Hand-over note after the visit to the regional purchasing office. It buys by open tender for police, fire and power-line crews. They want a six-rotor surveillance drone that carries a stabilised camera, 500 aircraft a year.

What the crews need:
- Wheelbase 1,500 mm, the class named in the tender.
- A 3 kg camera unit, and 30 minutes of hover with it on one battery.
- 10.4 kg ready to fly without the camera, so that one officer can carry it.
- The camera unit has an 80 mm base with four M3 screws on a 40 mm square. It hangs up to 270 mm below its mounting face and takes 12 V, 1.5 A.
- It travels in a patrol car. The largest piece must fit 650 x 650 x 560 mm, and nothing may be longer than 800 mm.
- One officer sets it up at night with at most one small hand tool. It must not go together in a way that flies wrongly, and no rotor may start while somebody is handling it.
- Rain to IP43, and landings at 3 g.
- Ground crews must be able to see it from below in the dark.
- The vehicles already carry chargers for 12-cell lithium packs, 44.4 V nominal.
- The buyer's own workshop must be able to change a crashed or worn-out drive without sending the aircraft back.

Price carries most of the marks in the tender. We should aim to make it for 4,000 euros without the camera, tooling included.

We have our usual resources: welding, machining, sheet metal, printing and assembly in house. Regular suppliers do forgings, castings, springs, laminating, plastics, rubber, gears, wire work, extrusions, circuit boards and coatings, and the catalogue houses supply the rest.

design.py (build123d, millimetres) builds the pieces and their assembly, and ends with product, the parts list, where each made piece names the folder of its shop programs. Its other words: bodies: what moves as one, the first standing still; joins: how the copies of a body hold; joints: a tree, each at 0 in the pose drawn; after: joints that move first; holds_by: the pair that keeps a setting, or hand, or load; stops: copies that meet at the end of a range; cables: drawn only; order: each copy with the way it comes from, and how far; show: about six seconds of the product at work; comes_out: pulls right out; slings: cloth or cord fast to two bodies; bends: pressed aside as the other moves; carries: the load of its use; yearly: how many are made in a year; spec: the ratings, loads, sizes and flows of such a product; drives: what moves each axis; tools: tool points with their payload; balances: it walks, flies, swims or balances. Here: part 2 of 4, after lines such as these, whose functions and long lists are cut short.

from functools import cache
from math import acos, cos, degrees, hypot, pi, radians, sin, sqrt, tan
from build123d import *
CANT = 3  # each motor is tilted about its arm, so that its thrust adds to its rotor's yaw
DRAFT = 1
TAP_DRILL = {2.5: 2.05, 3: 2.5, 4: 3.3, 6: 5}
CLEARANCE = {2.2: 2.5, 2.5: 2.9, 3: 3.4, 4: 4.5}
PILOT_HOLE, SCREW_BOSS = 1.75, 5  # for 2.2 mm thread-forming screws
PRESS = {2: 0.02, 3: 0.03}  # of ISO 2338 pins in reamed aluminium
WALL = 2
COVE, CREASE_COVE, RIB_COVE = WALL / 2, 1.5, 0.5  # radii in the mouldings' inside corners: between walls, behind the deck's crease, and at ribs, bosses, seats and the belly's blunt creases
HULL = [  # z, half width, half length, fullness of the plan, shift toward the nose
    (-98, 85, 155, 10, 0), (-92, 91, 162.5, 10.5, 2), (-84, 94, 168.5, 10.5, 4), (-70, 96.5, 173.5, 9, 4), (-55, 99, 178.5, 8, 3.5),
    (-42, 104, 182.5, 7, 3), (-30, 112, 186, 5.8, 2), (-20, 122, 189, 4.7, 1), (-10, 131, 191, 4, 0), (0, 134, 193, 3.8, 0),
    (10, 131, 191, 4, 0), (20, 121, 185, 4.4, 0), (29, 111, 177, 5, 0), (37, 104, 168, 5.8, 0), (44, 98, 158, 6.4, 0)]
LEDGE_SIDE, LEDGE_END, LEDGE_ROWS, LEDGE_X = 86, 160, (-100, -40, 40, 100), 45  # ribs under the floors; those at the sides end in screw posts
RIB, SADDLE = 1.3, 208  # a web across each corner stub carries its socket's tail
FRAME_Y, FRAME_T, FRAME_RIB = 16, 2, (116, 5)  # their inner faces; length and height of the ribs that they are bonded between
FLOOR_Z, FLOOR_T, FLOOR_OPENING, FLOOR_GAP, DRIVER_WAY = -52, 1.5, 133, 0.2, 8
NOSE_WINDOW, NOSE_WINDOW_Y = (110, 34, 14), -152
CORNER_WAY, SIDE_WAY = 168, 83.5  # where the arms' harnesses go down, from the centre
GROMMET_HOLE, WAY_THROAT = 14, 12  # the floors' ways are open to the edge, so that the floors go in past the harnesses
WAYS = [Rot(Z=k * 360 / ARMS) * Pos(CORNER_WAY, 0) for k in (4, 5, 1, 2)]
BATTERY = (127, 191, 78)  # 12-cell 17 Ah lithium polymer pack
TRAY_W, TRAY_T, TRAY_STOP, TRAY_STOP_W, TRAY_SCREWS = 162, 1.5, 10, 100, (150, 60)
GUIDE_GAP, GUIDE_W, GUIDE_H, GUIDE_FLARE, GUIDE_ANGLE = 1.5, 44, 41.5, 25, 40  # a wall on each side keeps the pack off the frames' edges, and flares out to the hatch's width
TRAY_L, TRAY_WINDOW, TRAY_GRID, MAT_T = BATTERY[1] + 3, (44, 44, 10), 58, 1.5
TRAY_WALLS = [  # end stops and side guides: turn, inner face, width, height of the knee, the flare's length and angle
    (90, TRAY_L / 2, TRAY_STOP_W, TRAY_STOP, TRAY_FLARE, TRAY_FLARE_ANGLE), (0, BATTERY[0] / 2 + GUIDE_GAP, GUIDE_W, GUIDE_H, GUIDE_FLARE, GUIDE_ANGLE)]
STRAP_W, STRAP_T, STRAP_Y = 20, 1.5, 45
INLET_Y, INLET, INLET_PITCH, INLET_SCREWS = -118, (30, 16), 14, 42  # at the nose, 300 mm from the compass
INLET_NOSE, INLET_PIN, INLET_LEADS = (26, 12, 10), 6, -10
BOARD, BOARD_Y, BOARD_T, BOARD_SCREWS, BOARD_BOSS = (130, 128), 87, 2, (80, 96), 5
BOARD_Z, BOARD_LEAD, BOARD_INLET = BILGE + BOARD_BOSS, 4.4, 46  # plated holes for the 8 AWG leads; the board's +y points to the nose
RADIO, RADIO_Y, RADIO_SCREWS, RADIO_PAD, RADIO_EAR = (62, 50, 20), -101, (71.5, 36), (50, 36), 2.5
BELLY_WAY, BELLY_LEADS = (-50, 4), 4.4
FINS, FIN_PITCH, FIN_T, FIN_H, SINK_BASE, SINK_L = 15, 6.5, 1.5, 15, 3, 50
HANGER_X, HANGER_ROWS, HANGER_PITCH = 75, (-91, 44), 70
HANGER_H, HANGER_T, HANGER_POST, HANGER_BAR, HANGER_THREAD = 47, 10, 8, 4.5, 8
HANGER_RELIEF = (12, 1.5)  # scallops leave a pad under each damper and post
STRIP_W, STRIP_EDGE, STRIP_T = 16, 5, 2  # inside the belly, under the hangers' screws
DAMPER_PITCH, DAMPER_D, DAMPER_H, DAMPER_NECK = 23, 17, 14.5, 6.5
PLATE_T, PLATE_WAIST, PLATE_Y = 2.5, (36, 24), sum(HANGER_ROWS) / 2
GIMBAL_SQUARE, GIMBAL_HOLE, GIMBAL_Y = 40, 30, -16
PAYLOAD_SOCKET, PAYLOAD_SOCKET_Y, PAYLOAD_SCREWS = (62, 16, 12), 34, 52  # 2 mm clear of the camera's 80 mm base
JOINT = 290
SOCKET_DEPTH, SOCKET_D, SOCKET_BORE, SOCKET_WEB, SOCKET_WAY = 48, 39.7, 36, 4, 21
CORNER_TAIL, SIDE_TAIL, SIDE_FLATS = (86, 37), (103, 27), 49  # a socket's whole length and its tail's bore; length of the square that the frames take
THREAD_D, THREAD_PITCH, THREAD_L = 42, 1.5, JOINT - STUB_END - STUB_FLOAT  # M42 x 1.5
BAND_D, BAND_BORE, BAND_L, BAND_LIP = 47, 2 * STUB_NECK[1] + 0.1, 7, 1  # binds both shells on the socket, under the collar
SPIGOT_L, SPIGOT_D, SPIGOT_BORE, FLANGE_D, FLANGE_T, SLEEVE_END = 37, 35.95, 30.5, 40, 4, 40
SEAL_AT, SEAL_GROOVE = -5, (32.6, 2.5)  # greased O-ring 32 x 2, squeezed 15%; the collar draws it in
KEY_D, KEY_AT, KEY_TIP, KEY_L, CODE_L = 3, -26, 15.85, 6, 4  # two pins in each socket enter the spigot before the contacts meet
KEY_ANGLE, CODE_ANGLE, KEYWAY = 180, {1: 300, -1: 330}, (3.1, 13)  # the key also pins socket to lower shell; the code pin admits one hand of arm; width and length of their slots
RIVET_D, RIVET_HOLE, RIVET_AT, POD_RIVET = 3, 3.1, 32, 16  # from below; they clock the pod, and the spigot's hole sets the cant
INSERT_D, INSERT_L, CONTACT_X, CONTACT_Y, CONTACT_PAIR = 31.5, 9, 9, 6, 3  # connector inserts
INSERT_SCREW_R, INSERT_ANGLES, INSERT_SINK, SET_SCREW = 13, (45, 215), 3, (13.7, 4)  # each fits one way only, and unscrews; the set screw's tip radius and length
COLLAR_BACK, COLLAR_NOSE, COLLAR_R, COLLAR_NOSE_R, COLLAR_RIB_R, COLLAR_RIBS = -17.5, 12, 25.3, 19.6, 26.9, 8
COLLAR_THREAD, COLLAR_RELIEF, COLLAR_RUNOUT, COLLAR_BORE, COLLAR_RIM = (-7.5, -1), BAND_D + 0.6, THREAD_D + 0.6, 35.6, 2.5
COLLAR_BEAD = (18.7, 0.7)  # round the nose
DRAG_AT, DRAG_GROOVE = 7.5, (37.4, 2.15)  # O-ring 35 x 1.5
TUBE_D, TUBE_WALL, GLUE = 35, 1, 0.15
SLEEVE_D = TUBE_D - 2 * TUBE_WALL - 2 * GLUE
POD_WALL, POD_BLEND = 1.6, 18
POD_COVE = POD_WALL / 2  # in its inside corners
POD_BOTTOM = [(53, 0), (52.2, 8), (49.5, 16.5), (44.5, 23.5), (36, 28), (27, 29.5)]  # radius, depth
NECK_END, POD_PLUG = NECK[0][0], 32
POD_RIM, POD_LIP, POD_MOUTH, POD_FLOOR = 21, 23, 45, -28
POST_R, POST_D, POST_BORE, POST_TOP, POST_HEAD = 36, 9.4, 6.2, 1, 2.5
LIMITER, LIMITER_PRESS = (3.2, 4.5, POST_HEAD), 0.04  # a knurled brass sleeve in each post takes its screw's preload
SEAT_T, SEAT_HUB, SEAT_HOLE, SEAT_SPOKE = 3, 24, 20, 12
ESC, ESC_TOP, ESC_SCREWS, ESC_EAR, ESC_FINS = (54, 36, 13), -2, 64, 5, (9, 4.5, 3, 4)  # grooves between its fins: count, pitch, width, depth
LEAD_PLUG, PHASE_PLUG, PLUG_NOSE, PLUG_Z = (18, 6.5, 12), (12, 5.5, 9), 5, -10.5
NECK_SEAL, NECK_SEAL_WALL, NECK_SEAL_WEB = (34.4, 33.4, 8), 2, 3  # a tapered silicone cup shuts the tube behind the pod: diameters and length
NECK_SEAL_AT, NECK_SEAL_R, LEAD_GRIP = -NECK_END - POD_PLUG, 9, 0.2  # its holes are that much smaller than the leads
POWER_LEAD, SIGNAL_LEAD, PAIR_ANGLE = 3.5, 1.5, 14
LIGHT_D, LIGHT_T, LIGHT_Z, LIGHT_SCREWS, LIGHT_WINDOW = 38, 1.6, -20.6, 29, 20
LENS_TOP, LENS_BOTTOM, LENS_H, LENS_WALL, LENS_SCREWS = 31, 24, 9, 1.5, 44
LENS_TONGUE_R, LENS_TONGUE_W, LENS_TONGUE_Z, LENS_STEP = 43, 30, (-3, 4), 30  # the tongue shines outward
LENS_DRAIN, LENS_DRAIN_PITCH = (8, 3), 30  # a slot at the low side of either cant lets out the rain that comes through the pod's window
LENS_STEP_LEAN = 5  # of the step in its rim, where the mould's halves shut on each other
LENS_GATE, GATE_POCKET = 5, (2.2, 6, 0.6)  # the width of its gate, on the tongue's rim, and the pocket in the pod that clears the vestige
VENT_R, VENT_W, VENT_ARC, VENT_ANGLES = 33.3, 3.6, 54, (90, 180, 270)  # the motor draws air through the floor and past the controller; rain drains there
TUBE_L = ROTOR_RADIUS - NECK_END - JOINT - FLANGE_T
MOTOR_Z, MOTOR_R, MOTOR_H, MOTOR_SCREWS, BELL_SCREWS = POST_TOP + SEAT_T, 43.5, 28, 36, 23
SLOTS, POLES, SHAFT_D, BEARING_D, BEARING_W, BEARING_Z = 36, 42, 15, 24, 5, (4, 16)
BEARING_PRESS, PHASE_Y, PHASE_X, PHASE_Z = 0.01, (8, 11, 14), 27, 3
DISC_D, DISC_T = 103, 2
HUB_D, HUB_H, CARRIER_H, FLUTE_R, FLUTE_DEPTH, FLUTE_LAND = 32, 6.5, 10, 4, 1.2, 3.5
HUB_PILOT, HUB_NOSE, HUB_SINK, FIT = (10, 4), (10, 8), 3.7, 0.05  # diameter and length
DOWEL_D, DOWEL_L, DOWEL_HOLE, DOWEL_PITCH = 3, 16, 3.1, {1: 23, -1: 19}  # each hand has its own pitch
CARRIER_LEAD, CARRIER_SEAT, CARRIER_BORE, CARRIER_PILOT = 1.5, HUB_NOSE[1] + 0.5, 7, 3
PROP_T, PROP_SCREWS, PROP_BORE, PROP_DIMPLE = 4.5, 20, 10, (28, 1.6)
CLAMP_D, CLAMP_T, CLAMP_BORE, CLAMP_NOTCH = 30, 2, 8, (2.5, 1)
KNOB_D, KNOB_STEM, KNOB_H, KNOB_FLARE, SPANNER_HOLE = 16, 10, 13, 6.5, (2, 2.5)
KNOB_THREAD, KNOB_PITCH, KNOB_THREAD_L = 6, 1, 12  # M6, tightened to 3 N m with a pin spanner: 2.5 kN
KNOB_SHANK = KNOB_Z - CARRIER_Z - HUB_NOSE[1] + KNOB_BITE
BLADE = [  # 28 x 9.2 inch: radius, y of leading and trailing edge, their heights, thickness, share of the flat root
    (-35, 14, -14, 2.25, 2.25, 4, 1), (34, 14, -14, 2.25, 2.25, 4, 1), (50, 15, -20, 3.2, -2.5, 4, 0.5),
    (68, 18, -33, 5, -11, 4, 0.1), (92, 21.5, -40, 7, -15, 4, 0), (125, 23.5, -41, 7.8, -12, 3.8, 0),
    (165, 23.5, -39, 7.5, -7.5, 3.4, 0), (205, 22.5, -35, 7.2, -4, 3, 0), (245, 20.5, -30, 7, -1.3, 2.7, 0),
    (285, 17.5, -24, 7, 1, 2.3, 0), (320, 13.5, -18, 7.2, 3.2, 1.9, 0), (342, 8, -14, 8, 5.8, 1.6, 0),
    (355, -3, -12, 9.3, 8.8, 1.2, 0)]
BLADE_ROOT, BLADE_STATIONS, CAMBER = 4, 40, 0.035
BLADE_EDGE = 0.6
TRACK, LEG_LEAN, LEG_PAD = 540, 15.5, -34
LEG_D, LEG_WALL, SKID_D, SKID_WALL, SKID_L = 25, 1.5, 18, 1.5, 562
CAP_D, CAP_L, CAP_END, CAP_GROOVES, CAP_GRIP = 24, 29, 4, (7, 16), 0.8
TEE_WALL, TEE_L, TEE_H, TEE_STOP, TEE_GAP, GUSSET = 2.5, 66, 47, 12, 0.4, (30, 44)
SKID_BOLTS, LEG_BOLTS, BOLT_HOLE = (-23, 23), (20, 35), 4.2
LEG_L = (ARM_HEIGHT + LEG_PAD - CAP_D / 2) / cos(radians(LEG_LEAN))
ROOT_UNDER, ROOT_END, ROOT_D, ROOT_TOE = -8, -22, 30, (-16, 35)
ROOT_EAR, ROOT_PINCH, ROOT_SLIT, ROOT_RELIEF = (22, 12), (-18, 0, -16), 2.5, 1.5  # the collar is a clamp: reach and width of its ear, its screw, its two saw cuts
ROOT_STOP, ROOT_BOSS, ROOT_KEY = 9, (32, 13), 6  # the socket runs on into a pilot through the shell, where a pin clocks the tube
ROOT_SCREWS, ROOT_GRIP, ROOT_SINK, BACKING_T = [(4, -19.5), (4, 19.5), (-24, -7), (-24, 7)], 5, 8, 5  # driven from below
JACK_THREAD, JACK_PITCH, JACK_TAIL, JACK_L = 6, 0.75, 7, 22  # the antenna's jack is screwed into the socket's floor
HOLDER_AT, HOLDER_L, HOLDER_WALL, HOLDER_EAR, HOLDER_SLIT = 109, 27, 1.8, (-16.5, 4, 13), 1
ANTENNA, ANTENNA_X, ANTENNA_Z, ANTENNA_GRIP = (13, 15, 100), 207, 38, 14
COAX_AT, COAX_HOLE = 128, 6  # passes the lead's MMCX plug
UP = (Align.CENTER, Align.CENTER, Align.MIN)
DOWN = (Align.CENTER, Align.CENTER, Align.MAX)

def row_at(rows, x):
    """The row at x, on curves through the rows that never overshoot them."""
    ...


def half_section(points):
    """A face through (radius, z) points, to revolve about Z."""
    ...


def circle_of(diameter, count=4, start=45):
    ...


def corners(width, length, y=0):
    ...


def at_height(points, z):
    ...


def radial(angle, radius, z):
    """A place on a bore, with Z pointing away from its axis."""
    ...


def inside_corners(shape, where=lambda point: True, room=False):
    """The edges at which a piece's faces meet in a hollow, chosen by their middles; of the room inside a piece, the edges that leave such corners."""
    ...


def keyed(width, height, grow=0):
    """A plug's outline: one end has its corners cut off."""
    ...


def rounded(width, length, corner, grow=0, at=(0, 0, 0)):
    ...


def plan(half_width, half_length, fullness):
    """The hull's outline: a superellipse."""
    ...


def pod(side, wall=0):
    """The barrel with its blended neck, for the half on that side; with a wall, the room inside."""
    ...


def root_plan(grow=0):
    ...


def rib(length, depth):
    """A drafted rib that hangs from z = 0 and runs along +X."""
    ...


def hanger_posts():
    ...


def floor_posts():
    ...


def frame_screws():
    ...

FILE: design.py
def floor(end):
    """The floor ahead of the frames (-1) or behind them (1), open over the electronics."""
    _, half_width, half_length, fullness, shift = row_at(HULL, FLOOR_Z)
    reach = BOARD_Y + BOARD[1] / 2 + 1 if end > 0 else -INLET_Y - INLET[1] / 2 - 5
    with BuildPart() as part:
        with BuildSketch():
            add(Pos(Y=-shift) * plan(half_width - WALL - 1, half_length - WALL - 1, fullness))
            RectangleRounded(FLOOR_OPENING, 2 * reach, 5, mode=Mode.SUBTRACT)
            if end < 0:
                with Locations((0, INLET_Y - INLET[1] / 2 - 0.5)):  # open aft, for the socket's terminals
                    RectangleRounded(INLET[0] + 1, 3 * INLET[1], 3.3, align=(Align.CENTER, Align.MIN), mode=Mode.SUBTRACT)
                with Locations((0, NOSE_WINDOW_Y)):
                    RectangleRounded(*NOSE_WINDOW, mode=Mode.SUBTRACT)
            with Locations(hanger_posts() + corners(*RADIO_SCREWS, RADIO_Y)):
                Circle(DRIVER_WAY / 2, mode=Mode.SUBTRACT)
            with Locations(WAYS):
                Circle(GROMMET_HOLE / 2, mode=Mode.SUBTRACT)
                Rectangle(3 * GROMMET_HOLE, WAY_THROAT, align=(Align.MIN, Align.CENTER), mode=Mode.SUBTRACT)
            fillet([v for v in vertices() if abs(v.X) > LEDGE_SIDE - 2 and hypot(v.X, v.Y) > CORNER_WAY + WAY_THROAT / 2], 1)
            with Locations(floor_nuts()):
                Circle(2.1, mode=Mode.SUBTRACT)
            with Locations(floor_posts()):
                Circle(CLEARANCE[3] / 2, mode=Mode.SUBTRACT)
        extrude(amount=FLOOR_T)
        split(bisect_by=Plane((0, end * (FRAME_Y + FRAME_T + FLOOR_GAP), 0), z_dir=(0, end, 0)))
    return part.part


def make_floor():
    return floor(-1)


def make_tail_floor():
    return floor(1)


def floor_nuts():
    return corners(*TRAY_SCREWS) + [(s * INLET_SCREWS / 2, INLET_Y) for s in (-1, 1)]


def tray_bottom():
    with BuildSketch() as sketch:
        RectangleRounded(TRAY_W, TRAY_L - 2 * TRAY_T - 4, 6)
        Rectangle(TRAY_STOP_W, TRAY_L - 2 * TRAY_T)
        with Locations([(s * TRAY_W / 2, 0) for s in (-1, 1)]):  # round the frames, with a relief beside each guide
            RectangleRounded(TRAY_W - BATTERY[0] + 4, GUIDE_W + 4, 1, mode=Mode.SUBTRACT)
        Rectangle(BATTERY[0] + 2 * (GUIDE_GAP - TRAY_T), GUIDE_W)
        with GridLocations(TRAY_GRID, TRAY_GRID, 2, 3):
            RectangleRounded(*TRAY_WINDOW, mode=Mode.SUBTRACT)
        with Locations(corners(BATTERY[0] + STRAP_T, 2 * STRAP_Y)):
            SlotOverall(STRAP_W + 4, 3, rotation=90, mode=Mode.SUBTRACT)
        with Locations(corners(*TRAY_SCREWS)):
            Circle(CLEARANCE[3] / 2, mode=Mode.SUBTRACT)
    return sketch.face()


def tray_wall(inner, width, knee, flare, angle):
    """Folded up on the +X side, and flared."""
    start, wall = inner - TRAY_T - 1, inner + TRAY_T / 2
    with BuildPart() as part:
        with BuildLine(Plane.XZ):
            FilletPolyline((start, TRAY_T / 2), (wall, TRAY_T / 2), (wall, knee), (wall + flare * sin(radians(angle)), knee + flare * cos(radians(angle))), radius=1.5 * TRAY_T)
        with BuildSketch(Plane.YZ.offset(start)):
            Rectangle(width, TRAY_T, align=(Align.CENTER, Align.MIN))
        sweep()
    return part.part


def make_tray():
    with BuildPart() as part:
        extrude(tray_bottom(), TRAY_T)
        for turn, *sizes in TRAY_WALLS:
            with PolarLocations(0, 2, turn):
                add(tray_wall(*sizes))
    return part.part


def make_mat():
    with BuildPart() as part:
        with BuildSketch():
            RectangleRounded(BATTERY[0] - 4, BATTERY[1] - 6, 6)
            with GridLocations(TRAY_GRID, TRAY_GRID, 2, 3):
                RectangleRounded(*TRAY_WINDOW, mode=Mode.SUBTRACT)
        extrude(amount=MAT_T)
    return part.part


def make_power_board():
    with BuildPart() as part:
        with BuildSketch():
            RectangleRounded(*BOARD, 4)
            with Locations(corners(*BOARD_SCREWS)):
                Circle(1.6, mode=Mode.SUBTRACT)
            with Locations([(s * INLET_PITCH / 2, BOARD_INLET) for s in (-1, 1)]):
                Circle(BOARD_LEAD / 2, mode=Mode.SUBTRACT)
        extrude(amount=BOARD_T)
    return part.part


def sink_section():
    points = [(-(FINS - 1) * FIN_PITCH / 2 - FIN_T / 2, 0)]
    for i in range(FINS):
        x = (i - (FINS - 1) / 2) * FIN_PITCH
        points += [(x - FIN_T / 2, -SINK_BASE), (x - FIN_T / 2, -SINK_BASE - FIN_H), (x + FIN_T / 2, -SINK_BASE - FIN_H), (x + FIN_T / 2, -SINK_BASE)]
    return points[:1] + points[2:-1] + [(-points[0][0], 0)]


def make_heat_sink():
    with BuildPart() as part:
        with BuildSketch(Plane.XZ):
            Polygon(*sink_section(), align=None)
        extrude(amount=SINK_L / 2, both=True)
        with Locations(corners(*RADIO_SCREWS)):
            Cylinder(3 / 2, SINK_BASE, align=DOWN, mode=Mode.SUBTRACT)
    return part.part


def make_hanger():
    """Lies flat as cut: the post ends are at y = 0."""
    with BuildPart() as part:
        with BuildSketch():
            Rectangle(HANGER_PITCH + HANGER_POST, HANGER_H, align=(Align.CENTER, Align.MAX))
            fillet(vertices().group_by(Axis.Y)[0], 4)
            Rectangle(HANGER_PITCH - HANGER_POST, HANGER_H - HANGER_BAR, align=(Align.CENTER, Align.MAX), mode=Mode.SUBTRACT)
            fillet(vertices().filter_by_position(Axis.Y, HANGER_BAR - HANGER_H, HANGER_BAR - HANGER_H), 4)
            with Locations((0, HANGER_RELIEF[1] - HANGER_H)), GridLocations(DAMPER_PITCH, 0, 3, 1):
                SlotOverall(HANGER_RELIEF[0], 4 * HANGER_RELIEF[1], align=(Align.CENTER, Align.MAX), mode=Mode.SUBTRACT)
        extrude(amount=HANGER_T)
        with Locations(Plane.XZ), Locations([(s * HANGER_PITCH / 2, HANGER_T / 2) for s in (-1, 1)]):
            Cylinder(3 / 2, HANGER_THREAD, align=UP, mode=Mode.SUBTRACT)
            Cylinder(TAP_DRILL[3] / 2, HANGER_THREAD + 2, align=UP, mode=Mode.SUBTRACT)
        with Locations(Plane.XZ.offset(HANGER_H)), Locations([(s * DAMPER_PITCH / 2, HANGER_T / 2) for s in (-1, 1)]):
            Cylinder(DAMPER_NECK / 2, HANGER_BAR, align=DOWN, mode=Mode.SUBTRACT)
    return part.part


def make_hanger_strip():
    """Spreads the hangers' load over the belly. Origin: between the screws."""
    screws = [(0, y - PLATE_Y) for x, y in hanger_posts() if x > 0]
    with BuildPart() as part:
        with BuildSketch():
            with Locations((STRIP_EDGE, 0)):
                RectangleRounded(STRIP_W, 2 * (screws[-1][1] + STRIP_EDGE + 1), STRIP_EDGE, align=(Align.MAX, Align.CENTER))
            with Locations(screws):
                Circle(CLEARANCE[3] / 2, mode=Mode.SUBTRACT)
        extrude(amount=STRIP_T)
    return part.part


def damper_places():
    return [(s * HANGER_X, y - PLATE_Y + t * DAMPER_PITCH / 2) for s in (-1, 1) for y in HANGER_ROWS for t in (-1, 1)]


def make_payload_plate():
    row, pad = HANGER_ROWS[1] - PLATE_Y, DAMPER_PITCH / 2 + 8
    quarter = [PLATE_WAIST, (HANGER_X - 12, row - pad), (HANGER_X + 8, row - pad), (HANGER_X + 8, row + pad), (HANGER_X - 12, row + pad), (PLATE_WAIST[0] - 14, PAYLOAD_SOCKET_Y + 11)]
    half = quarter + [(-x, y) for x, y in quarter[::-1]]
    with BuildPart() as part:
        with BuildSketch():
            Polygon(*half, *[(-x, -y) for x, y in half], align=None)
            fillet(vertices(), 7)
            with Locations((0, GIMBAL_Y)):
                Circle(GIMBAL_HOLE / 2, mode=Mode.SUBTRACT)
            with Locations(corners(GIMBAL_SQUARE, GIMBAL_SQUARE, GIMBAL_Y)):
                Circle(2.1, mode=Mode.SUBTRACT)
            with Locations([Pos(x, y) * Rot(Z=45 if x * y > 0 else -45) for x, y in corners(HANGER_X + PLATE_WAIST[0] - 12, row + PLATE_WAIST[1] + 14)]):
                SlotOverall(36, 11, mode=Mode.SUBTRACT)
            with Locations(damper_places()):
                Circle(DAMPER_NECK / 2, mode=Mode.SUBTRACT)
            with Locations([(s * PAYLOAD_SCREWS / 2, PAYLOAD_SOCKET_Y) for s in (-1, 1)]):
                Circle(CLEARANCE[3] / 2, mode=Mode.SUBTRACT)
        extrude(amount=PLATE_T)
    return part.part


# ======== Arm

def socket_outside(length):
    r, thread = SOCKET_D / 2, THREAD_D / 2
    return [(thread - 1, 0), (thread, -1), (thread, -THREAD_L), (r, -THREAD_L), (r, 0.5 - length), (r - 0.5, -length)]


def socket_inside(length, bore):
    r, web = SOCKET_BORE / 2, -SOCKET_DEPTH - SOCKET_WEB
    return [(r + 0.6, 0), (r, -1.7), (r, -SOCKET_DEPTH), (SOCKET_WAY / 2, -SOCKET_DEPTH), (SOCKET_WAY / 2, web), (bore / 2, web), (bore / 2, -length)]


def insert_screws():
    return [circle_of(2 * INSERT_SCREW_R, 1, angle)[0] for angle in INSERT_ANGLES]


def side_threads():
    """Where the frames' screws enter a side socket."""
    return [(z, s * FRAME_Y, x - JOINT) for s in (-1, 1) for x, z in frame_screws() if x > 0]


def socket(tail, hand):
    with BuildPart() as part:
        revolve(half_section(socket_outside(tail[0]) + socket_inside(*tail)[::-1]))
        with Locations([radial(angle, KEY_TIP, KEY_AT) for angle in (KEY_ANGLE, CODE_ANGLE[hand])]):
            Cylinder((KEY_D - PRESS[KEY_D]) / 2, KEY_L, align=UP, mode=Mode.SUBTRACT)
        with Locations(at_height(insert_screws(), -SOCKET_DEPTH)):
            Cylinder(2.5 / 2, SOCKET_WEB + 1, align=DOWN, mode=Mode.SUBTRACT)
            Cylinder(TAP_DRILL[2.5] / 2, SOCKET_WEB + 2, align=DOWN, mode=Mode.SUBTRACT)
            with Locations((0, 0, -SOCKET_WEB - 2)):
                Cone(0, TAP_DRILL[2.5] / 2, 0.6, align=DOWN, mode=Mode.SUBTRACT)
        if tail == SIDE_TAIL:
            with BuildSketch(Plane.XY.offset(-tail[0])):
                Circle(SOCKET_D)
                Rectangle(2 * FRAME_Y, 2 * FRAME_Y, mode=Mode.SUBTRACT)
            extrude(amount=SIDE_FLATS, mode=Mode.SUBTRACT)
            with Locations(side_threads()):
                Cylinder(4 / 2, 2 * FRAME_Y, rotation=(90, 0, 0), mode=Mode.SUBTRACT)
    return part.part


def make_arm_socket():
    return socket(CORNER_TAIL, 1)


def make_arm_socket_cw():
    return socket(CORNER_TAIL, -1)


def make_side_socket():
    return socket(SIDE_TAIL, 1)


def make_side_socket_cw():
    return socket(SIDE_TAIL, -1)


def band_inside():
    r, lip = BAND_BORE / 2, THREAD_D / 2 + 0.1
    return [(r + 0.5, -BAND_L), (r, 1 - BAND_L), (r, 0), (lip, 0), (lip, BAND_LIP)]


def make_stub_band():
    """Origin: on the stub's end."""
    with BuildPart() as part:
        revolve(half_section(band_inside() + [(BAND_D / 2, BAND_LIP), (BAND_D / 2, -BAND_L)]))
    return part.part


def spigot_outside():
    r, sleeve, flange = SPIGOT_D / 2, SLEEVE_D / 2, FLANGE_D / 2
    return [(r - 0.7, -SPIGOT_L), (r, 1.5 - SPIGOT_L), (r, 0), (flange, 0), (flange, FLANGE_T), (sleeve, FLANGE_T), (sleeve, SLEEVE_END - 1), (sleeve - 0.3, SLEEVE_END)]


def spigot_inside():
    seat, bore = INSERT_D / 2, SPIGOT_BORE / 2
    return [(seat + 0.3, -SPIGOT_L), (seat, 0.3 - SPIGOT_L), (seat, INSERT_L - SPIGOT_L), (bore, INSERT_L - SPIGOT_L), (bore, SLEEVE_END)]


def spigot(hand):
    (width, length), lead = KEYWAY, 0.5
    with BuildPart() as slot:
        with BuildSketch(Plane.YZ):
            side = [(width / 2 + lead, -SPIGOT_L), (width / 2, lead - SPIGOT_L), (width / 2, length - SPIGOT_L)]
            Polygon(*side, *[(-y, z) for y, z in side[::-1]], align=None)
        extrude(amount=SPIGOT_D)
    with BuildPart() as part:
        revolve(half_section(spigot_outside() + spigot_inside()[::-1]))
        with BuildSketch(Plane.XY.offset(SEAL_AT)):
            Circle(SPIGOT_D)
            Circle(SEAL_GROOVE[0] / 2, mode=Mode.SUBTRACT)
        extrude(amount=SEAL_GROOVE[1] / 2, both=True, mode=Mode.SUBTRACT)
        with Locations(Rot(Z=KEY_ANGLE), Rot(Z=CODE_ANGLE[hand])):
            add(slot, mode=Mode.SUBTRACT)
        with Locations(radial(0, 0, INSERT_L / 2 - SPIGOT_L)):
            Cylinder(3 / 2, SPIGOT_D, align=UP, mode=Mode.SUBTRACT)
        with Locations(radial(KEY_ANGLE + CANT * hand, 0, RIVET_AT)):
            Cylinder(RIVET_HOLE / 2, SPIGOT_D, align=UP, mode=Mode.SUBTRACT)
    return part.part


def make_arm_spigot():
    return spigot(1)


def make_arm_spigot_cw():
    return spigot(-1)


def collar_outside():
    """The die-cast outside, solid: a rim, a drafted barrel and a cone, with ribs over both, and a bead on the nose."""
    rim, rib = COLLAR_BACK + COLLAR_RIM, COLLAR_RIB_R - COLLAR_R
    with BuildPart() as ribs:
        with BuildSketch(Plane.XY.offset(rim)):
            with PolarLocations(COLLAR_R - 2, COLLAR_RIBS, 180 / COLLAR_RIBS):
                Rectangle(12, 2.8)
        extrude(amount=COLLAR_NOSE - rim, taper=1.2)
        revolve(half_section([(0, rim), (COLLAR_RIB_R - 0.1, rim), (COLLAR_RIB_R - 0.5, FLANGE_T + 0.5), (COLLAR_NOSE_R + rib / 2, COLLAR_NOSE), (0, COLLAR_NOSE)]), mode=Mode.INTERSECT)
    with BuildPart() as body:
        revolve(half_section([(0, COLLAR_BACK), (COLLAR_RIB_R + 0.1, COLLAR_BACK), (COLLAR_RIB_R, rim), (COLLAR_R + 0.2, rim), (COLLAR_R - 0.2, FLANGE_T), (COLLAR_NOSE_R, COLLAR_NOSE), (0, COLLAR_NOSE)]))
        add(ribs)
        with Locations((0, 0, COLLAR_NOSE)):
            Torus(*COLLAR_BEAD)
    return body.part

def make_collar():
    relief, thread, runout, bore = COLLAR_RELIEF / 2, THREAD_D / 2, COLLAR_RUNOUT / 2, COLLAR_BORE / 2
    with BuildPart() as part:
        add(collar_outside())
        revolve(half_section([(0, COLLAR_BACK), (relief + 0.5, COLLAR_BACK), (relief, COLLAR_BACK + 0.5), (relief, COLLAR_THREAD[0]), (thread, COLLAR_THREAD[0]), (thread, COLLAR_THREAD[1]),
                              (runout, COLLAR_THREAD[1]), (runout, FLANGE_T), (bore, FLANGE_T), (bore, COLLAR_NOSE), (0, COLLAR_NOSE)]), mode=Mode.SUBTRACT)
        with Locations((0, 0, DRAG_AT)):
            Cylinder(DRAG_GROOVE[0] / 2, DRAG_GROOVE[1], mode=Mode.SUBTRACT)
    return part.part


def make_arm_tube():
    with BuildPart() as part:
        Cylinder(TUBE_D / 2, TUBE_L, align=UP)
        Cylinder(TUBE_D / 2 - TUBE_WALL, TUBE_L, align=UP, mode=Mode.SUBTRACT)
        with Locations([radial(KEY_ANGLE, 0, z) for z in (RIVET_AT - FLANGE_T, TUBE_L - POD_RIVET)]):
            Cylinder(RIVET_HOLE / 2, TUBE_D, align=UP, mode=Mode.SUBTRACT)
    return part.part


def neck_leads():
    """Angle from the top, distance from the axis and diameter: the power, throttle and light pairs."""
    return [(s * angle, radius, d) for angle, radius, d in ((90, NECK_SEAL_R, POWER_LEAD), (PAIR_ANGLE, NECK_SEAL_R, SIGNAL_LEAD), (90, CONTACT_PAIR / 2, SIGNAL_LEAD)) for s in (1, -1)]


def make_neck_seal():
    """Its rim is at z = 0, toward the pod."""
    wide, narrow, length = NECK_SEAL
    with BuildPart() as part:
        Cone(narrow / 2, wide / 2, length, align=DOWN)
        fillet(edges().group_by(Axis.Z)[0], 1)
        Cone(narrow / 2 - NECK_SEAL_WALL, wide / 2 - NECK_SEAL_WALL, length - NECK_SEAL_WEB, align=DOWN, mode=Mode.SUBTRACT)
        for angle, radius, d in neck_leads():
            with PolarLocations(radius, 1, angle):
                Hole((d - LEAD_GRIP) / 2)
    return part.part


def pod_form(side, wall):
    """One half of the pod, with the plug that goes into the tube; with a wall, its room."""
    plug = SLEEVE_D / 2 - wall
    with BuildPart() as body:
        add(pod(side, wall))
        if wall:
            split(bisect_by=Plane.YZ.offset(3 - NECK_END))
        with Locations(Plane.YZ.offset(3 * bool(wall) - NECK_END)):
            Cylinder(plug, POD_PLUG + 4 * bool(wall), align=DOWN)
        split(bisect_by=Plane.XY, keep=Keep.TOP if side > 0 else Keep.BOTTOM)
        split(bisect_by=Plane.XY.offset(POD_RIM - wall if side > 0 else POD_FLOOR + wall), keep=Keep.BOTTOM if side > 0 else Keep.TOP)
    return body.part


def lens_notch(grow):
    """The pod's seat for the lens's tongue."""
    with BuildPart() as body:
        extrude(rounded(30, LENS_TONGUE_W + 0.6, 0.3, grow, (LENS_STEP + 14.7, 0, POD_FLOOR + LENS_TONGUE_Z[1] + grow)), 10, (0, 0, -1), taper=-DRAFT)
    return body.part


def make_pod_top():
    with BuildPart() as part:
        add(pod_form(1, 0))
        with Locations((0, 0, POD_RIM)):
            Cylinder(POD_MOUTH + POD_WALL, POD_LIP - POD_RIM, align=UP)
        add(pod_form(1, POD_WALL), mode=Mode.SUBTRACT)
        with Locations((0, 0, POD_LIP)):
            Cone(POD_MOUTH + 0.1, POD_MOUTH, POD_LIP - POD_RIM + POD_WALL, align=DOWN, mode=Mode.SUBTRACT)
    return part.part


def vents(grow=0):
    with BuildSketch() as sketch:
        for angle in VENT_ANGLES:
            SlotArc(Edge.make_circle(VENT_R, start_angle=angle - VENT_ARC / 2, end_angle=angle + VENT_ARC / 2), VENT_W + 2 * grow)
    return sketch.sketch


def make_pod_bottom():
    floor, depth = POD_FLOOR + POD_WALL, POST_TOP - POD_FLOOR
    bosses = [(0, s * pitch / 2) for s in (-1, 1) for pitch in (LIGHT_SCREWS, LENS_SCREWS)]
    with BuildPart() as room:
        add(pod_form(-1, POD_WALL))
        add(lens_notch(POD_WALL), mode=Mode.SUBTRACT)
        # posts of the motor seat, tied to the wall by ribs
        with Locations((0, 0, POST_TOP)), PolarLocations(POST_R, 4, 45):
            Cone(POST_D / 2 + 0.6, POST_D / 2, depth, align=DOWN, mode=Mode.SUBTRACT)
            add(rib(20, depth), mode=Mode.SUBTRACT)
    with BuildPart() as part:
        add(pod_form(-1, 0))
        add(room, mode=Mode.SUBTRACT)
        fillet(inside_corners(part.part, lambda p: p.X > POD_WALL - NECK_END), POD_COVE)  # not at the shoulder that the tube butts on
        add(lens_notch(0), mode=Mode.SUBTRACT)
        extrude(rounded(*GATE_POCKET[:2], 0.5, 0, (LENS_TONGUE_R - LENS_WALL / 2, 0, POD_FLOOR + LENS_TONGUE_Z[1])), GATE_POCKET[2], taper=10, mode=Mode.SUBTRACT)
        with PolarLocations(POST_R, 4, 45):
            Cylinder(POST_D / 2, POST_TOP, align=UP)
            Box(POD_BOTTOM[0][0] - POD_WALL - 0.2 - POST_R, RIB - 0.2, POST_TOP, align=(Align.MIN, Align.CENTER, Align.MIN))  # locates the top
        with Locations((0, 0, POD_FLOOR)), PolarLocations(POST_R, 4, 45):
            Cone(POST_BORE / 2 + 0.5, POST_BORE / 2, depth - POST_HEAD, align=UP, mode=Mode.SUBTRACT)
            Cylinder((LIMITER[1] - LIMITER_PRESS) / 2, depth, align=UP, mode=Mode.SUBTRACT)
        with Locations((-NECK_END - POD_RIVET, 0)):
            Cylinder(RIVET_HOLE / 2, TUBE_D, align=DOWN, mode=Mode.SUBTRACT)
        # bosses for light board and lens, window and vents
        with Locations(at_height(bosses, floor)):
            Cone(SCREW_BOSS / 2 + 0.1, SCREW_BOSS / 2, LIGHT_Z - floor, align=UP)
        fillet(inside_corners(part.part, lambda p: abs(p.X) < SCREW_BOSS), RIB_COVE)
        with Locations([(0, s * LIGHT_SCREWS / 2, LIGHT_Z) for s in (-1, 1)]):
            Cylinder(PILOT_HOLE / 2, 6, align=DOWN, mode=Mode.SUBTRACT)
        with Locations([(0, s * LENS_SCREWS / 2, POD_FLOOR) for s in (-1, 1)]):
            Cylinder(PILOT_HOLE / 2, 6, align=UP, mode=Mode.SUBTRACT)
        with BuildSketch(Plane.XY.offset(POD_FLOOR)):
            Circle(LIGHT_WINDOW / 2)
            add(vents())
        extrude(amount=POD_WALL + 1, mode=Mode.SUBTRACT)
    return part.part


def lens_step():
    """Foot and head of the step from the dome's rim up to the tongue's, as x and z."""
    high = LENS_TONGUE_Z[1]
    return [(LENS_STEP, 0), (LENS_STEP + high * tan(radians(LENS_STEP_LEAN)), high)]


def lens_drains(grow=0):
    with BuildSketch() as sketch:
        with GridLocations(0, LENS_DRAIN_PITCH, 1, 2):
            SlotOverall(LENS_DRAIN[0] + 2 * grow, LENS_DRAIN[1] + 2 * grow)
    return sketch.sketch


def make_lens():
    """Origin: on the pod's underside."""
    def form(wall):
        low, high = LENS_TONGUE_Z
        with BuildPart() as tongue:
            with Locations((0, 0, low + wall)):
                Cone(LENS_TONGUE_R - 4 - wall * 0.6, LENS_TONGUE_R - wall * 1.15, high - low - wall, align=UP)
            extrude(rounded(30, LENS_TONGUE_W, 2, -wall, (LENS_TONGUE_R - 8, 0, high)), high - low, (0, 0, -1), taper=2, mode=Mode.INTERSECT)
            with BuildSketch(Plane.XZ):
                Polygon((0, 0), *lens_step(), (0, high), align=None)
            extrude(amount=LENS_TONGUE_W, both=True, mode=Mode.SUBTRACT)
        with BuildPart() as body:
            with Locations((0, 0, wall - LENS_H)):
                Cone(LENS_BOTTOM - wall * 0.5, LENS_TOP - wall * 1.3, LENS_H - wall, align=UP)
            fillet(edges().group_by(Axis.Z)[0], 6 - wall)
            add(tongue)
        return body.part

    screws = [(0, s * LENS_SCREWS / 2) for s in (-1, 1)]
    with BuildPart() as room:
        add(form(LENS_WALL))
        with Locations(screws):
            Cone(4, 3.8, LENS_H, align=DOWN, mode=Mode.SUBTRACT)
    with BuildPart() as part:
        add(form(0))
        add(room, mode=Mode.SUBTRACT)
        with Locations(screws):
            Cylinder(CLEARANCE[2.2] / 2, LENS_H, align=DOWN, mode=Mode.SUBTRACT)
        with Locations(at_height(screws, -LENS_WALL)):
            Cone(2.5, 2.3, LENS_H, align=DOWN, mode=Mode.SUBTRACT)
        with BuildSketch(Plane.XY.offset(-LENS_H)):
            add(lens_drains())
        extrude(amount=LENS_WALL, mode=Mode.SUBTRACT)
    return part.part


def make_light_board():
    with BuildPart() as part:
        with BuildSketch():
            Circle(LIGHT_D / 2)
            with GridLocations(0, LIGHT_SCREWS, 1, 2):
                Circle(1.2, mode=Mode.SUBTRACT)
        extrude(amount=LIGHT_T)
    return part.part


def seat_threads():
    return circle_of(2 * POST_R) + circle_of(ESC_SCREWS, 2, 0)


def make_motor_seat():
    with BuildPart() as part:
        with BuildSketch():
            Circle(SEAT_HUB)
            with PolarLocations(0, 2, 45, 180):
                SlotCenterToCenter(2 * POST_R, SEAT_SPOKE)
            SlotCenterToCenter(ESC_SCREWS, SEAT_SPOKE - 3)
            fillet([v for v in vertices() if abs(hypot(v.X, v.Y) - SEAT_HUB) < 0.01], 2)
            Circle(SEAT_HOLE / 2, mode=Mode.SUBTRACT)
            with Locations(circle_of(MOTOR_SCREWS, 4, 0)):
                Circle(CLEARANCE[4] / 2, mode=Mode.SUBTRACT)
            with Locations(seat_threads()):
                Circle(3 / 2, mode=Mode.SUBTRACT)
        extrude(amount=SEAT_T)
    return part.part


# ======== Rotor head

def flutes():
    with BuildSketch() as sketch:
        with PolarLocations(HUB_D / 2 + FLUTE_R - FLUTE_DEPTH, 4):
            Circle(FLUTE_R)
    return sketch.sketch


def make_disc():
    with BuildPart() as part:
        with BuildSketch():
            Circle(DISC_D / 2)
            Circle(HUB_PILOT[0] / 2 + 0.1, mode=Mode.SUBTRACT)
            with Locations(circle_of(BELL_SCREWS)):
                Circle(CLEARANCE[3] / 2, mode=Mode.SUBTRACT)
        extrude(amount=DISC_T)
    return part.part


def hub(hand):
    top = HUB_H + HUB_NOSE[1]
    with BuildPart() as part:
        Cylinder(HUB_D / 2, HUB_H, align=UP)
        extrude(Pos(Z=FLUTE_LAND) * flutes(), HUB_H, mode=Mode.SUBTRACT)
        Cylinder((HUB_PILOT[0] - FIT) / 2, HUB_PILOT[1], align=DOWN)
        Cylinder((HUB_NOSE[0] - FIT) / 2, top, align=UP)
        chamfer(edges().group_by(Axis.Z)[0] + edges().group_by(Axis.Z)[-1], 0.3)
        Hole(KNOB_THREAD / 2)
        with Locations(at_height(circle_of(BELL_SCREWS), HUB_H)):
            CounterBoreHole(CLEARANCE[3] / 2, 3, HUB_SINK)
        with Locations(at_height(circle_of(DOWEL_PITCH[hand], 2, 0), HUB_H)):
            Hole((DOWEL_D - PRESS[DOWEL_D]) / 2)
    return part.part


def make_propeller_hub():
    return hub(1)


def make_propeller_hub_cw():
    return hub(-1)


def carrier(hand):
    nose = HUB_NOSE[0] / 2
    with BuildPart() as part:
        Cylinder(HUB_D / 2, CARRIER_H, align=UP)
        extrude(flutes(), CARRIER_H - FLUTE_LAND, mode=Mode.SUBTRACT)
        Cylinder((PROP_BORE - FIT) / 2, CARRIER_H + CARRIER_PILOT, align=UP)  # the propeller's pilot
        chamfer(edges().group_by(Axis.Z)[-1], 0.3)
        Hole(CARRIER_BORE / 2)
        Cylinder(nose, CARRIER_SEAT, align=UP, mode=Mode.SUBTRACT)
        Cone(nose + CARRIER_LEAD, nose, CARRIER_LEAD, align=UP, mode=Mode.SUBTRACT)
        with Locations(circle_of(PROP_SCREWS)):
            Hole(3 / 2)
        with Locations(circle_of(DOWEL_PITCH[hand], 2, 0)):
            Hole(DOWEL_HOLE / 2)
            Cone(DOWEL_HOLE / 2 + 0.4, DOWEL_HOLE / 2, 0.4, align=UP, mode=Mode.SUBTRACT)
    return part.part


def make_propeller_carrier():
    return carrier(1)


def make_propeller_carrier_cw():
    return carrier(-1)


def make_clamp_plate():
    with BuildPart() as part:
        with BuildSketch():
            Circle(CLAMP_D / 2)
            Circle(CLAMP_BORE / 2, mode=Mode.SUBTRACT)
            with PolarLocations(CLAMP_D / 2 + CLAMP_NOTCH[0] - CLAMP_NOTCH[1], 4):
                Circle(CLAMP_NOTCH[0], mode=Mode.SUBTRACT)
            with Locations(circle_of(PROP_SCREWS)):
                Circle(CLEARANCE[3] / 2, mode=Mode.SUBTRACT)
        extrude(amount=CLAMP_T)
    return part.part


def knob_outside():
    r, stem, shank = KNOB_D / 2, KNOB_STEM / 2, KNOB_THREAD / 2
    return [(shank - 0.7, -KNOB_SHANK), (shank, 0.7 - KNOB_SHANK), (shank, -0.2), (shank + 0.2, 0), (stem, 0), (stem, KNOB_H - KNOB_FLARE), (r, KNOB_H - 2), (r, KNOB_H - 0.5), (r - 0.5, KNOB_H)]


def make_knob():
    with BuildPart() as part:
        revolve(half_section([(0, -KNOB_SHANK), *knob_outside(), (0, KNOB_H)]))
        with Locations(at_height(circle_of(KNOB_D / 2, 2, 0), KNOB_H)):
            Hole(SPANNER_HOLE[0] / 2, SPANNER_HOLE[1])
    return part.part


def blade_point(row, hand, u, side=0):
    """On the back (side 1), the face (-1) or the mean line of a section, u of the chord behind its leading edge."""
    x, lead, trail, z_lead, z_trail, thickness, flat = row
    camber = 4 * CAMBER * (lead - trail) * u * (1 - u) * (1 - flat)
    edge = BLADE_EDGE + 1.5 * flat
    swell = (1 - flat) * 2.6 * sqrt(abs(u)) * (1 - u) + flat * (1 - (2 * u - 1) ** 4)
    return Vector(x, hand * (lead + (trail - lead) * u), z_lead + (z_trail - z_lead) * u + camber + side * (edge + (thickness - edge) * swell) / 2)


def blade_rows():
    root, tip = BLADE[0][0], BLADE[-1][0]
    return [row_at(BLADE, root + (tip - root) * i / (BLADE_STATIONS - 1)) for i in range(BLADE_STATIONS)]


def propeller(hand):
    """Hand 1 turns anticlockwise."""
    sections = []
    for row in blade_rows():
        back, face = ([blade_point(row, hand, (i / 10) ** 1.5, side) for i in range(11)] for side in (1, -1))
        sections.append(Face(Wire([Edge.make_spline(back, parameters=list(range(11))), Edge.make_line(back[-1], face[-1]),
                                   Edge.make_spline(face[::-1], parameters=list(range(11))), Edge.make_line(face[0], back[0])])))
    with BuildPart() as blade:
        loft(sections)
        split(bisect_by=Plane.YZ.offset(BLADE_ROOT))
    with BuildPart() as part:
        Cylinder(HUB_D / 2, PROP_T, align=UP)
        with PolarLocations(0, 2):
            add(blade)
        Hole(PROP_BORE / 2)
        with Locations(circle_of(PROP_SCREWS)):
            Hole(3.1 / 2)
        with Locations(at_height(circle_of(2 * PROP_DIMPLE[0], 2, 0), PROP_T)):
            Hole(PROP_DIMPLE[1] / 2, 1)
    return part.part


def make_propeller_ccw():
    return propeller(1)


def make_propeller_cw():
    return propeller(-1)


# ======== Legs

def root_collar():
    """Its outline, with the ear on the inboard side."""
    with BuildSketch() as sketch:
        Circle(ROOT_D / 2)
        RectangleRounded(*ROOT_EAR, 1, align=(Align.MAX, Align.CENTER))
    return sketch.face()


def make_leg_root():
    """Z runs up the leg; the origin lies on the shell's pad, which is level."""
    pad, bore = Plane(Rot(Y=LEG_LEAN)), (LEG_D + FIT) / 2
    with BuildPart() as boss:
        Cylinder(ROOT_BOSS[0] / 2, ROOT_BOSS[1], align=UP)
        chamfer(edges().group_by(Axis.Z)[-1], 0.5)
    with BuildPart() as collar:
        extrude(Pos(Z=ROOT_END) * root_collar(), ROOT_UNDER - ROOT_END, (0, 0, 1))
        fillet([e for e in edges().filter_by(Axis.Z) if -ROOT_D / 2 < e.center().X < 0], 1.5)
        Box(2 * ROOT_D, ROOT_SLIT, -2 * ROOT_END, align=(Align.MAX, Align.CENTER, Align.CENTER), mode=Mode.SUBTRACT)
        with Locations((0, 0, ROOT_UNDER)):
            Box(2 * ROOT_D, 2 * ROOT_D, ROOT_RELIEF, align=(Align.MAX, Align.CENTER, Align.MAX), mode=Mode.SUBTRACT)
        with Locations(ROOT_PINCH):
            Cylinder(CLEARANCE[3] / 2, ROOT_EAR[1], rotation=(90, 0, 0), align=UP, mode=Mode.SUBTRACT)
            Cylinder(3 / 2, 2 * ROOT_EAR[1], rotation=(90, 0, 0), mode=Mode.SUBTRACT)
    with BuildPart() as part:
        extrude(Pos(Z=ROOT_UNDER) * root_plan(), 25)
        split(bisect_by=pad, keep=Keep.BOTTOM)
        split(bisect_by=Plane(Pos(ROOT_TOE[0], 0, ROOT_UNDER) * Rot(Y=ROOT_TOE[1])))
        with Locations(pad):
            add(boss)
            with Locations(at_height(ROOT_SCREWS, -ROOT_GRIP)):
                Hole(CLEARANCE[4] / 2)
                Cylinder(ROOT_SINK / 2, ROOT_GRIP, align=DOWN, mode=Mode.SUBTRACT)
        add(collar)
        with Locations((0, 0, ROOT_END)):
            Cylinder(bore, ROOT_STOP - ROOT_END, align=UP, mode=Mode.SUBTRACT)
            Cone(bore + 0.5, bore, 0.5, align=UP, mode=Mode.SUBTRACT)
        Hole(JACK_THREAD / 2)
        with Locations(radial(90, 0, ROOT_KEY)):
            Cylinder((KEY_D - PRESS[KEY_D]) / 2, ROOT_D, align=UP, mode=Mode.SUBTRACT)
    return part.part


def make_backing_plate():
    with BuildPart() as part:
        with BuildSketch():
            add(root_plan(-1))
            Circle(ROOT_BOSS[0] / 2 + GLUE, mode=Mode.SUBTRACT)
            with Locations(ROOT_SCREWS):
                Circle(4 / 2, mode=Mode.SUBTRACT)
        extrude(amount=BACKING_T)
    return part.part


def make_leg_tube():
    with BuildPart() as part:
        with BuildSketch(Plane.XY.offset(TEE_STOP)):
            Circle(LEG_D / 2)
            Circle(LEG_D / 2 - LEG_WALL, mode=Mode.SUBTRACT)
        extrude(amount=LEG_L + ROOT_STOP - TEE_STOP)
        with Locations([(0, 0, z) for z in LEG_BOLTS]):
            Cylinder(BOLT_HOLE / 2, 2 * LEG_D, rotation=(0, 90, 0), mode=Mode.SUBTRACT)
        with Locations((0, 0, LEG_L + ROOT_KEY - KEY_D / 2 - 0.5)):  # notch for the root's pin
            Box(KEYWAY[0], LEG_D, ROOT_STOP, align=(Align.CENTER, Align.MIN, Align.MIN), mode=Mode.SUBTRACT)
        with Locations((0, 0, COAX_AT)):
            Cylinder(COAX_HOLE / 2, LEG_D, rotation=(0, -90, 0), align=UP, mode=Mode.SUBTRACT)
    return part.part


def make_skid():
    with BuildPart() as part:
        Cylinder(SKID_D / 2, SKID_L)
        Cylinder(SKID_D / 2 - SKID_WALL, SKID_L, mode=Mode.SUBTRACT)
        with Locations([(0, 0, z) for z in SKID_BOLTS]):
            Cylinder(BOLT_HOLE / 2, 2 * SKID_D, rotation=(0, 90, 0), mode=Mode.SUBTRACT)
    return part.part


def make_tee_half():
    """X runs along the skid and Y up the leg; two halves clamp both tubes."""
    skid, leg = SKID_D / 2, LEG_D / 2
    bolts = [(x, 0, skid + TEE_WALL) for x in SKID_BOLTS] + [(0, y, leg + TEE_WALL) for y in LEG_BOLTS]
    with BuildPart() as part:
        Cylinder(skid + TEE_WALL, TEE_L, rotation=(0, 90, 0))
        with BuildSketch():
            Polygon((0, 0), (skid + 1, 0), (leg + TEE_WALL, TEE_STOP - 1), (leg + TEE_WALL, TEE_H), (0, TEE_H), align=None)
        revolve(axis=Axis.Y)
        with BuildSketch():
            Polygon((-GUSSET[0], skid + 1), (GUSSET[0], skid + 1), (leg + 1.5, GUSSET[1]), (-leg - 1.5, GUSSET[1]), align=None)
        extrude(amount=TEE_WALL)
        with Locations(bolts):
            Cylinder(3.6, 1.5, align=DOWN)
        Cylinder(skid, TEE_L, rotation=(0, 90, 0), mode=Mode.SUBTRACT)
        with BuildSketch():
            Polygon((0, 0), (skid - 1.5, 0), (leg - 1, TEE_STOP), (leg, TEE_STOP), (leg, TEE_H), (0, TEE_H), align=None)
        revolve(axis=Axis.Y, mode=Mode.SUBTRACT)
        split(bisect_by=Plane.XY.offset(TEE_GAP / 2))
        with Locations(bolts):
            Hole(BOLT_HOLE / 2)
    return part.part


def make_skid_cap():
    """Its mouth is at z = 0."""
    r = CAP_D / 2
    with BuildPart() as part:
        Cylinder(r, CAP_L, align=UP)
        fillet(edges().sort_by(Axis.Z)[-1], 4)
        with Locations([(0, 0, z) for z in CAP_GROOVES]):
            Torus(r + 0.2, 0.8, mode=Mode.SUBTRACT)
        Cylinder((SKID_D - CAP_GRIP) / 2, CAP_L - CAP_END, align=UP, mode=Mode.SUBTRACT)
        Cone(SKID_D / 2 + 0.6, SKID_D / 2 - 0.9, 1.5, align=UP, mode=Mode.SUBTRACT)
    return part.part


LEG = Pos(TRACK / 2, 0, CAP_D / 2) * Rot(Y=-LEG_LEAN)
ANTENNA_TOP = LEG.inverse() * Pos(ANTENNA_X, 0, ANTENNA_Z + ANTENNA[2])


def make_antenna_holder():
    """Z runs up the leg. One screw across the slit pinches it on leg and antenna."""
    ear = (HOLDER_EAR[0], 0, HOLDER_AT + HOLDER_EAR[1])
    with BuildPart() as part:
        with Locations((0, 0, HOLDER_AT)):
            Cylinder(LEG_D / 2 + HOLDER_WALL, HOLDER_L, align=UP)
        with Locations(ANTENNA_TOP * Pos(Z=-ANTENNA_GRIP)):
            Box(ANTENNA[0] + 3, ANTENNA[1] + 2.6, ANTENNA_GRIP + 6, align=UP)
            Box(21, 10, ANTENNA_GRIP + 4, align=(Align.MIN, Align.CENTER, Align.MIN))
        with Locations(ear):
            Cylinder(*HOLDER_EAR[1:], rotation=(90, 0, 0))
            Box(6, HOLDER_EAR[2], 2 * HOLDER_EAR[1], align=(Align.MIN, Align.CENTER, Align.CENTER))
        with Locations((0, 0, HOLDER_AT)):
            Cylinder(LEG_D / 2, 3 * HOLDER_L, mode=Mode.SUBTRACT)
            Box(30, HOLDER_SLIT, 3 * HOLDER_L, align=(Align.MAX, Align.CENTER, Align.CENTER), mode=Mode.SUBTRACT)
        with Locations(ANTENNA_TOP):
            Box(ANTENNA[0] + 0.4, *ANTENNA[1:], align=DOWN, mode=Mode.SUBTRACT)
        with Locations((0, 0, COAX_AT)):
            Cylinder(COAX_HOLE / 2, 27, rotation=(0, -90, 0), align=UP, mode=Mode.SUBTRACT)
        with Locations(ear):
            Cylinder(3.1 / 2, HOLDER_EAR[2] / 2, rotation=(90, 0, 0), align=UP, mode=Mode.SUBTRACT)
            Cylinder(2.3 / 2, HOLDER_EAR[2], rotation=(90, 0, 0), mode=Mode.SUBTRACT)
    return part.part


# ======== Bought units

def make_motor_base():
    with BuildPart() as part:
        r, low, high = (BEARING_D - BEARING_PRESS) / 2, BEARING_Z[0] + BEARING_W, BEARING_Z[1]
        revolve(half_section([(r, 0), (24, 0), (24, 5), (15, 5), (15, 12), (30, 12), (30, 15), (15, 15), (15, high + BEARING_W), (r, high + BEARING_W), (r, high), (r - 1, high), (r - 1, low), (r, low)]))
        with Locations((PHASE_X, PHASE_Y[1], 0.5)):
            Box(9, 10, 4.5, align=(Align.MAX, Align.CENTER, Align.MIN))
        with Locations((0, 0, 13.5)), PolarLocations(22.5, 6, 30):
            Cylinder(5.5, 3, mode=Mode.SUBTRACT)
        with Locations(circle_of(MOTOR_SCREWS, 4, 0)):
            Cylinder(4 / 2, 5, align=UP, mode=Mode.SUBTRACT)
    return part.part


def make_motor_stator():
    """Laminated ring and teeth, with a coil on each."""
    with BuildPart() as part:
        with Locations((0, 0, 13.5)):
            Cylinder(32.5, 8)
            Cylinder(30, 8, mode=Mode.SUBTRACT)
            with PolarLocations(35.3, SLOTS):
                Box(6.4, 4.6, 12)
            with PolarLocations(39.2, SLOTS):
                Box(1.4, 5.6, 8)
    return part.part


def make_motor_bell():
    """Bell, magnets and shaft."""
    shaft, top = SHAFT_D / 2, BEARING_Z[1] + BEARING_W
    with BuildPart() as part:
        revolve(half_section([(4, BEARING_Z[0]), (shaft, BEARING_Z[0]), (shaft, top), (8.8, top), (8.8, 22), (15, 22), (17, 25.5), (39, 24), (42, 22), (42, 7), (MOTOR_R, 7), (MOTOR_R, 24),
                              (40, 26.5), (16, MOTOR_H), (HUB_PILOT[0] / 2, MOTOR_H), (HUB_PILOT[0] / 2, 14), (4, 14)]))
        with Locations((0, 0, 13.5)), PolarLocations(41.3, POLES):
            Box(1.7, 5, 9)
        with Locations((0, 0, MOTOR_H)), PolarLocations(27.5, 6, 30):
            Hole(9, 5)
        with Locations((0, 0, 24.5)), PolarLocations(MOTOR_R - 1, 18, 10):
            Box(5, 9, 4, align=UP, mode=Mode.SUBTRACT)
        with Locations(at_height(circle_of(BELL_SCREWS), MOTOR_H)):
            Hole(3 / 2, 6)
    return part.part


def make_shaft_retainer():
    with BuildPart() as part:
        Cylinder(8.8, 2, align=DOWN)
        Cylinder(8 / 2, 7, align=UP)
        with BuildSketch(Plane.XY.offset(-2)):
            RegularPolygon(2, 6, major_radius=False)
        extrude(amount=4, mode=Mode.SUBTRACT)
    return part.part


def make_ring(bore, outside, width):
    with BuildPart() as part:
        Cylinder(outside / 2, width, align=UP)
        Cylinder(bore / 2, width, align=UP, mode=Mode.SUBTRACT)
    return part.part


def pod_plugs():
    """Size and place of the controller's two plugs; Z points out of its case."""
    return [(LEAD_PLUG, Pos(-ESC[0] / 2, 0, PLUG_Z) * Rot(Z=180) * Plane.YZ.location), (PHASE_PLUG, Pos(ESC[0] / 2, PHASE_Y[1], PLUG_Z) * Plane.YZ.location)]


def make_speed_controller():
    """Origin: on the motor seat's underside."""
    count, pitch, width, depth = ESC_FINS
    with BuildPart() as part:
        extrude(rounded(*ESC[:2], 1, 0, (0, 0, ESC_TOP - POST_TOP)), -ESC[2])
        with BuildSketch(*[Plane.YZ.offset((i - (count - 1) / 2) * pitch) for i in range(count)]):
            with Locations((0, ESC_TOP - POST_TOP)):
                Rectangle(ESC[1], ESC[2], align=(Align.CENTER, Align.MAX))
                Rectangle(ESC[1] - 2 * depth, ESC[2] - depth, align=(Align.CENTER, Align.MAX), mode=Mode.SUBTRACT)
        extrude(amount=width / 2, both=True, mode=Mode.SUBTRACT)
        with Locations((0, 0, -ESC_EAR)), PolarLocations(ESC_SCREWS / 2 - 1.5, 2):
            Box(10, 8, ESC_EAR, align=UP)
        with Locations(circle_of(ESC_SCREWS, 2, 0)):
            Hole(CLEARANCE[3] / 2)
        for size, place in pod_plugs():
            extrude(Pos(Z=-POST_TOP) * place * keyed(*size[:2], -0.8), -PLUG_NOSE, mode=Mode.SUBTRACT)
    return part.part


def make_plug(size):
    with BuildPart() as part:
        extrude(keyed(*size[:2]), size[2])
        extrude(keyed(*size[:2], -0.8), -PLUG_NOSE)
    return part.part


def contacts():
    return [((0, s * CONTACT_Y), 4) for s in (-1, 1)] + [(place, 1.2) for place in corners(2 * CONTACT_X, CONTACT_PAIR)]


def make_receptacle():
    with BuildPart() as part:
        Cylinder(INSERT_D / 2 - FIT, INSERT_L, align=UP)
        Cylinder(SOCKET_WAY / 2 - FIT, SOCKET_WEB - 1, align=DOWN)
        chamfer(edges().group_by(Axis.Z)[0] + edges().group_by(Axis.Z)[-1], 0.5)
        for place, d in contacts():
            with Locations((*place, 2)):
                Cylinder(d / 2 + 0.02, INSERT_L, align=UP, mode=Mode.SUBTRACT)
            with Locations(place):
                Cylinder(d / 2 + 0.1, SOCKET_WEB + 1, align=DOWN)
        with Locations(at_height(insert_screws(), INSERT_L)):
            CounterBoreHole(CLEARANCE[2.5] / 2, 3, INSERT_SINK)
    return part.part


def make_arm_plug():
    """Origin: on the spigot's nose."""
    with BuildPart() as part:
        Cylinder(INSERT_D / 2 - FIT, INSERT_L, align=UP)
        with Locations(radial(0, SET_SCREW[0], INSERT_L / 2)):
            Cylinder(3.1 / 2, SET_SCREW[1], align=UP, mode=Mode.SUBTRACT)
        for place, d in contacts():
            with Locations((*place, -8)):
                Cylinder(d / 2, INSERT_L + 12, align=UP)
    return part.part


def make_case(size, corner=3):
    with BuildPart() as part:
        extrude(rounded(*size[:2], corner), size[2])
        fillet(edges().group_by(Axis.Z)[-1], corner / 2)
    return part.part


def make_battery():
    with BuildPart() as part:
        Box(*BATTERY, align=UP)
        fillet(edges(), 3)
    return part.part


def make_strap():
    """Round battery and tray; origin on the tray's underside."""
    height = BATTERY[2] + MAT_T + TRAY_T
    with BuildPart() as part:
        with BuildSketch(Plane.XZ):
            with Locations((0, height / 2)):
                RectangleRounded(BATTERY[0] + 2 * STRAP_T, height + 2 * STRAP_T, STRAP_T + 0.5)
                RectangleRounded(BATTERY[0], height, 0.5, mode=Mode.SUBTRACT)
        extrude(amount=STRAP_W / 2, both=True)
    return part.part


def make_radio():
    with BuildPart() as part:
        add(make_case(RADIO))
        extrude(rounded(RADIO_SCREWS[0] + 8, RADIO_SCREWS[1] + 8, 4), RADIO_EAR)
        extrude(rounded(*RADIO_PAD, 3), -WALL)
        with Locations(corners(*RADIO_SCREWS)):
            Hole(CLEARANCE[3] / 2)
    return part.part

def make_battery_socket():
    """Its pins are dead, and stand in a keyed shroud; the board's leads plug into its two terminals."""
    width, length, depth = INLET_NOSE
    with BuildPart() as part:
        extrude(rounded(INLET_SCREWS + 8, INLET[1] + 4, 4), 2)
        extrude(rounded(*INLET, 3, 0, (0, 0, INLET_LEADS - 5)), depth + 5 - INLET_LEADS)
        extrude(Pos(Z=depth) * keyed(width, length, 0.1), -depth, mode=Mode.SUBTRACT)
        with GridLocations(INLET_PITCH, 0, 2, 1):
            Cylinder(INLET_PIN / 2, depth - 1, align=UP)
            with Locations((0, 0, INLET_LEADS)):
                Cylinder(4.5, INLET[1], rotation=(-90, 0, 0), align=UP)
        with GridLocations(INLET_SCREWS, 0, 2, 1):
            Hole(CLEARANCE[3] / 2)
    return part.part


def make_battery_plug():
    """The pack's live contacts are sunk in its nose."""
    width, length, depth = INLET_NOSE
    with BuildPart() as part:
        add(make_case((*INLET, 20)))
        extrude(keyed(width, length), 0.5 - depth)
        with GridLocations(INLET_PITCH, 0, 2, 1):
            Cylinder(INLET_PIN / 2, depth, align=DOWN, mode=Mode.SUBTRACT)
    return part.part


def make_payload_socket():
    with BuildPart() as part:
        extrude(rounded(*PAYLOAD_SOCKET[:2], 2), -PAYLOAD_SOCKET[2])
        extrude(Pos(0, PAYLOAD_SOCKET[1] / 2, -PAYLOAD_SOCKET[2] / 2) * Rot(X=90) * keyed(30, 7), 8, mode=Mode.SUBTRACT)  # its mouth faces aft, away from the gimbal
        with Locations([(s * PAYLOAD_SCREWS / 2, 0) for s in (-1, 1)]):
            Hole(3 / 2, 7)
    return part.part


def make_damper():
    """Origin: on the hanger's bar."""
    neck, top = DAMPER_NECK / 2, DAMPER_H + PLATE_T
    with BuildPart() as part:
        with BuildSketch(Plane.XZ):
            with BuildLine():
                ThreePointArc((5, 0), (DAMPER_D / 2, DAMPER_H / 2), (5, DAMPER_H))
                Polyline((5, DAMPER_H), (neck, DAMPER_H), (neck, top), (5, top), (4.5, top + 1.8), (2, top + 1.8), (2, DAMPER_H - 1.5))
                ThreePointArc((2, DAMPER_H - 1.5), (DAMPER_D / 2 - 2, DAMPER_H / 2), (2, 1.5))
                Polyline((2, 1.5), (2, -HANGER_BAR - 1.8), (4.5, -HANGER_BAR - 1.8), (5, -HANGER_BAR), (neck, -HANGER_BAR), (neck, 0), (5, 0))
            make_face()
        revolve(axis=Axis.Z)
    return part.part


def make_grommet(sheet, hole=GROMMET_HOLE, bore=GROMMET_HOLE - 3):
    r = hole / 2
    with BuildPart() as part:
        revolve(half_section([(bore / 2, -1.5), (r + 1, -1.5), (r + 1.5, 0), (r, 0), (r, sheet), (r + 1.5, sheet), (r + 1, sheet + 1.5), (bore / 2, sheet + 1.5)]))
    return part.part


def make_belly_grommet():
    """Closed but for its two leads."""
    with BuildPart() as part:
        add(make_grommet(WALL))
        Cylinder(GROMMET_HOLE / 2 - 1, WALL, align=UP)
        with GridLocations(0, BELLY_LEADS, 1, 2):
            Hole(3 / 2)
    return part.part
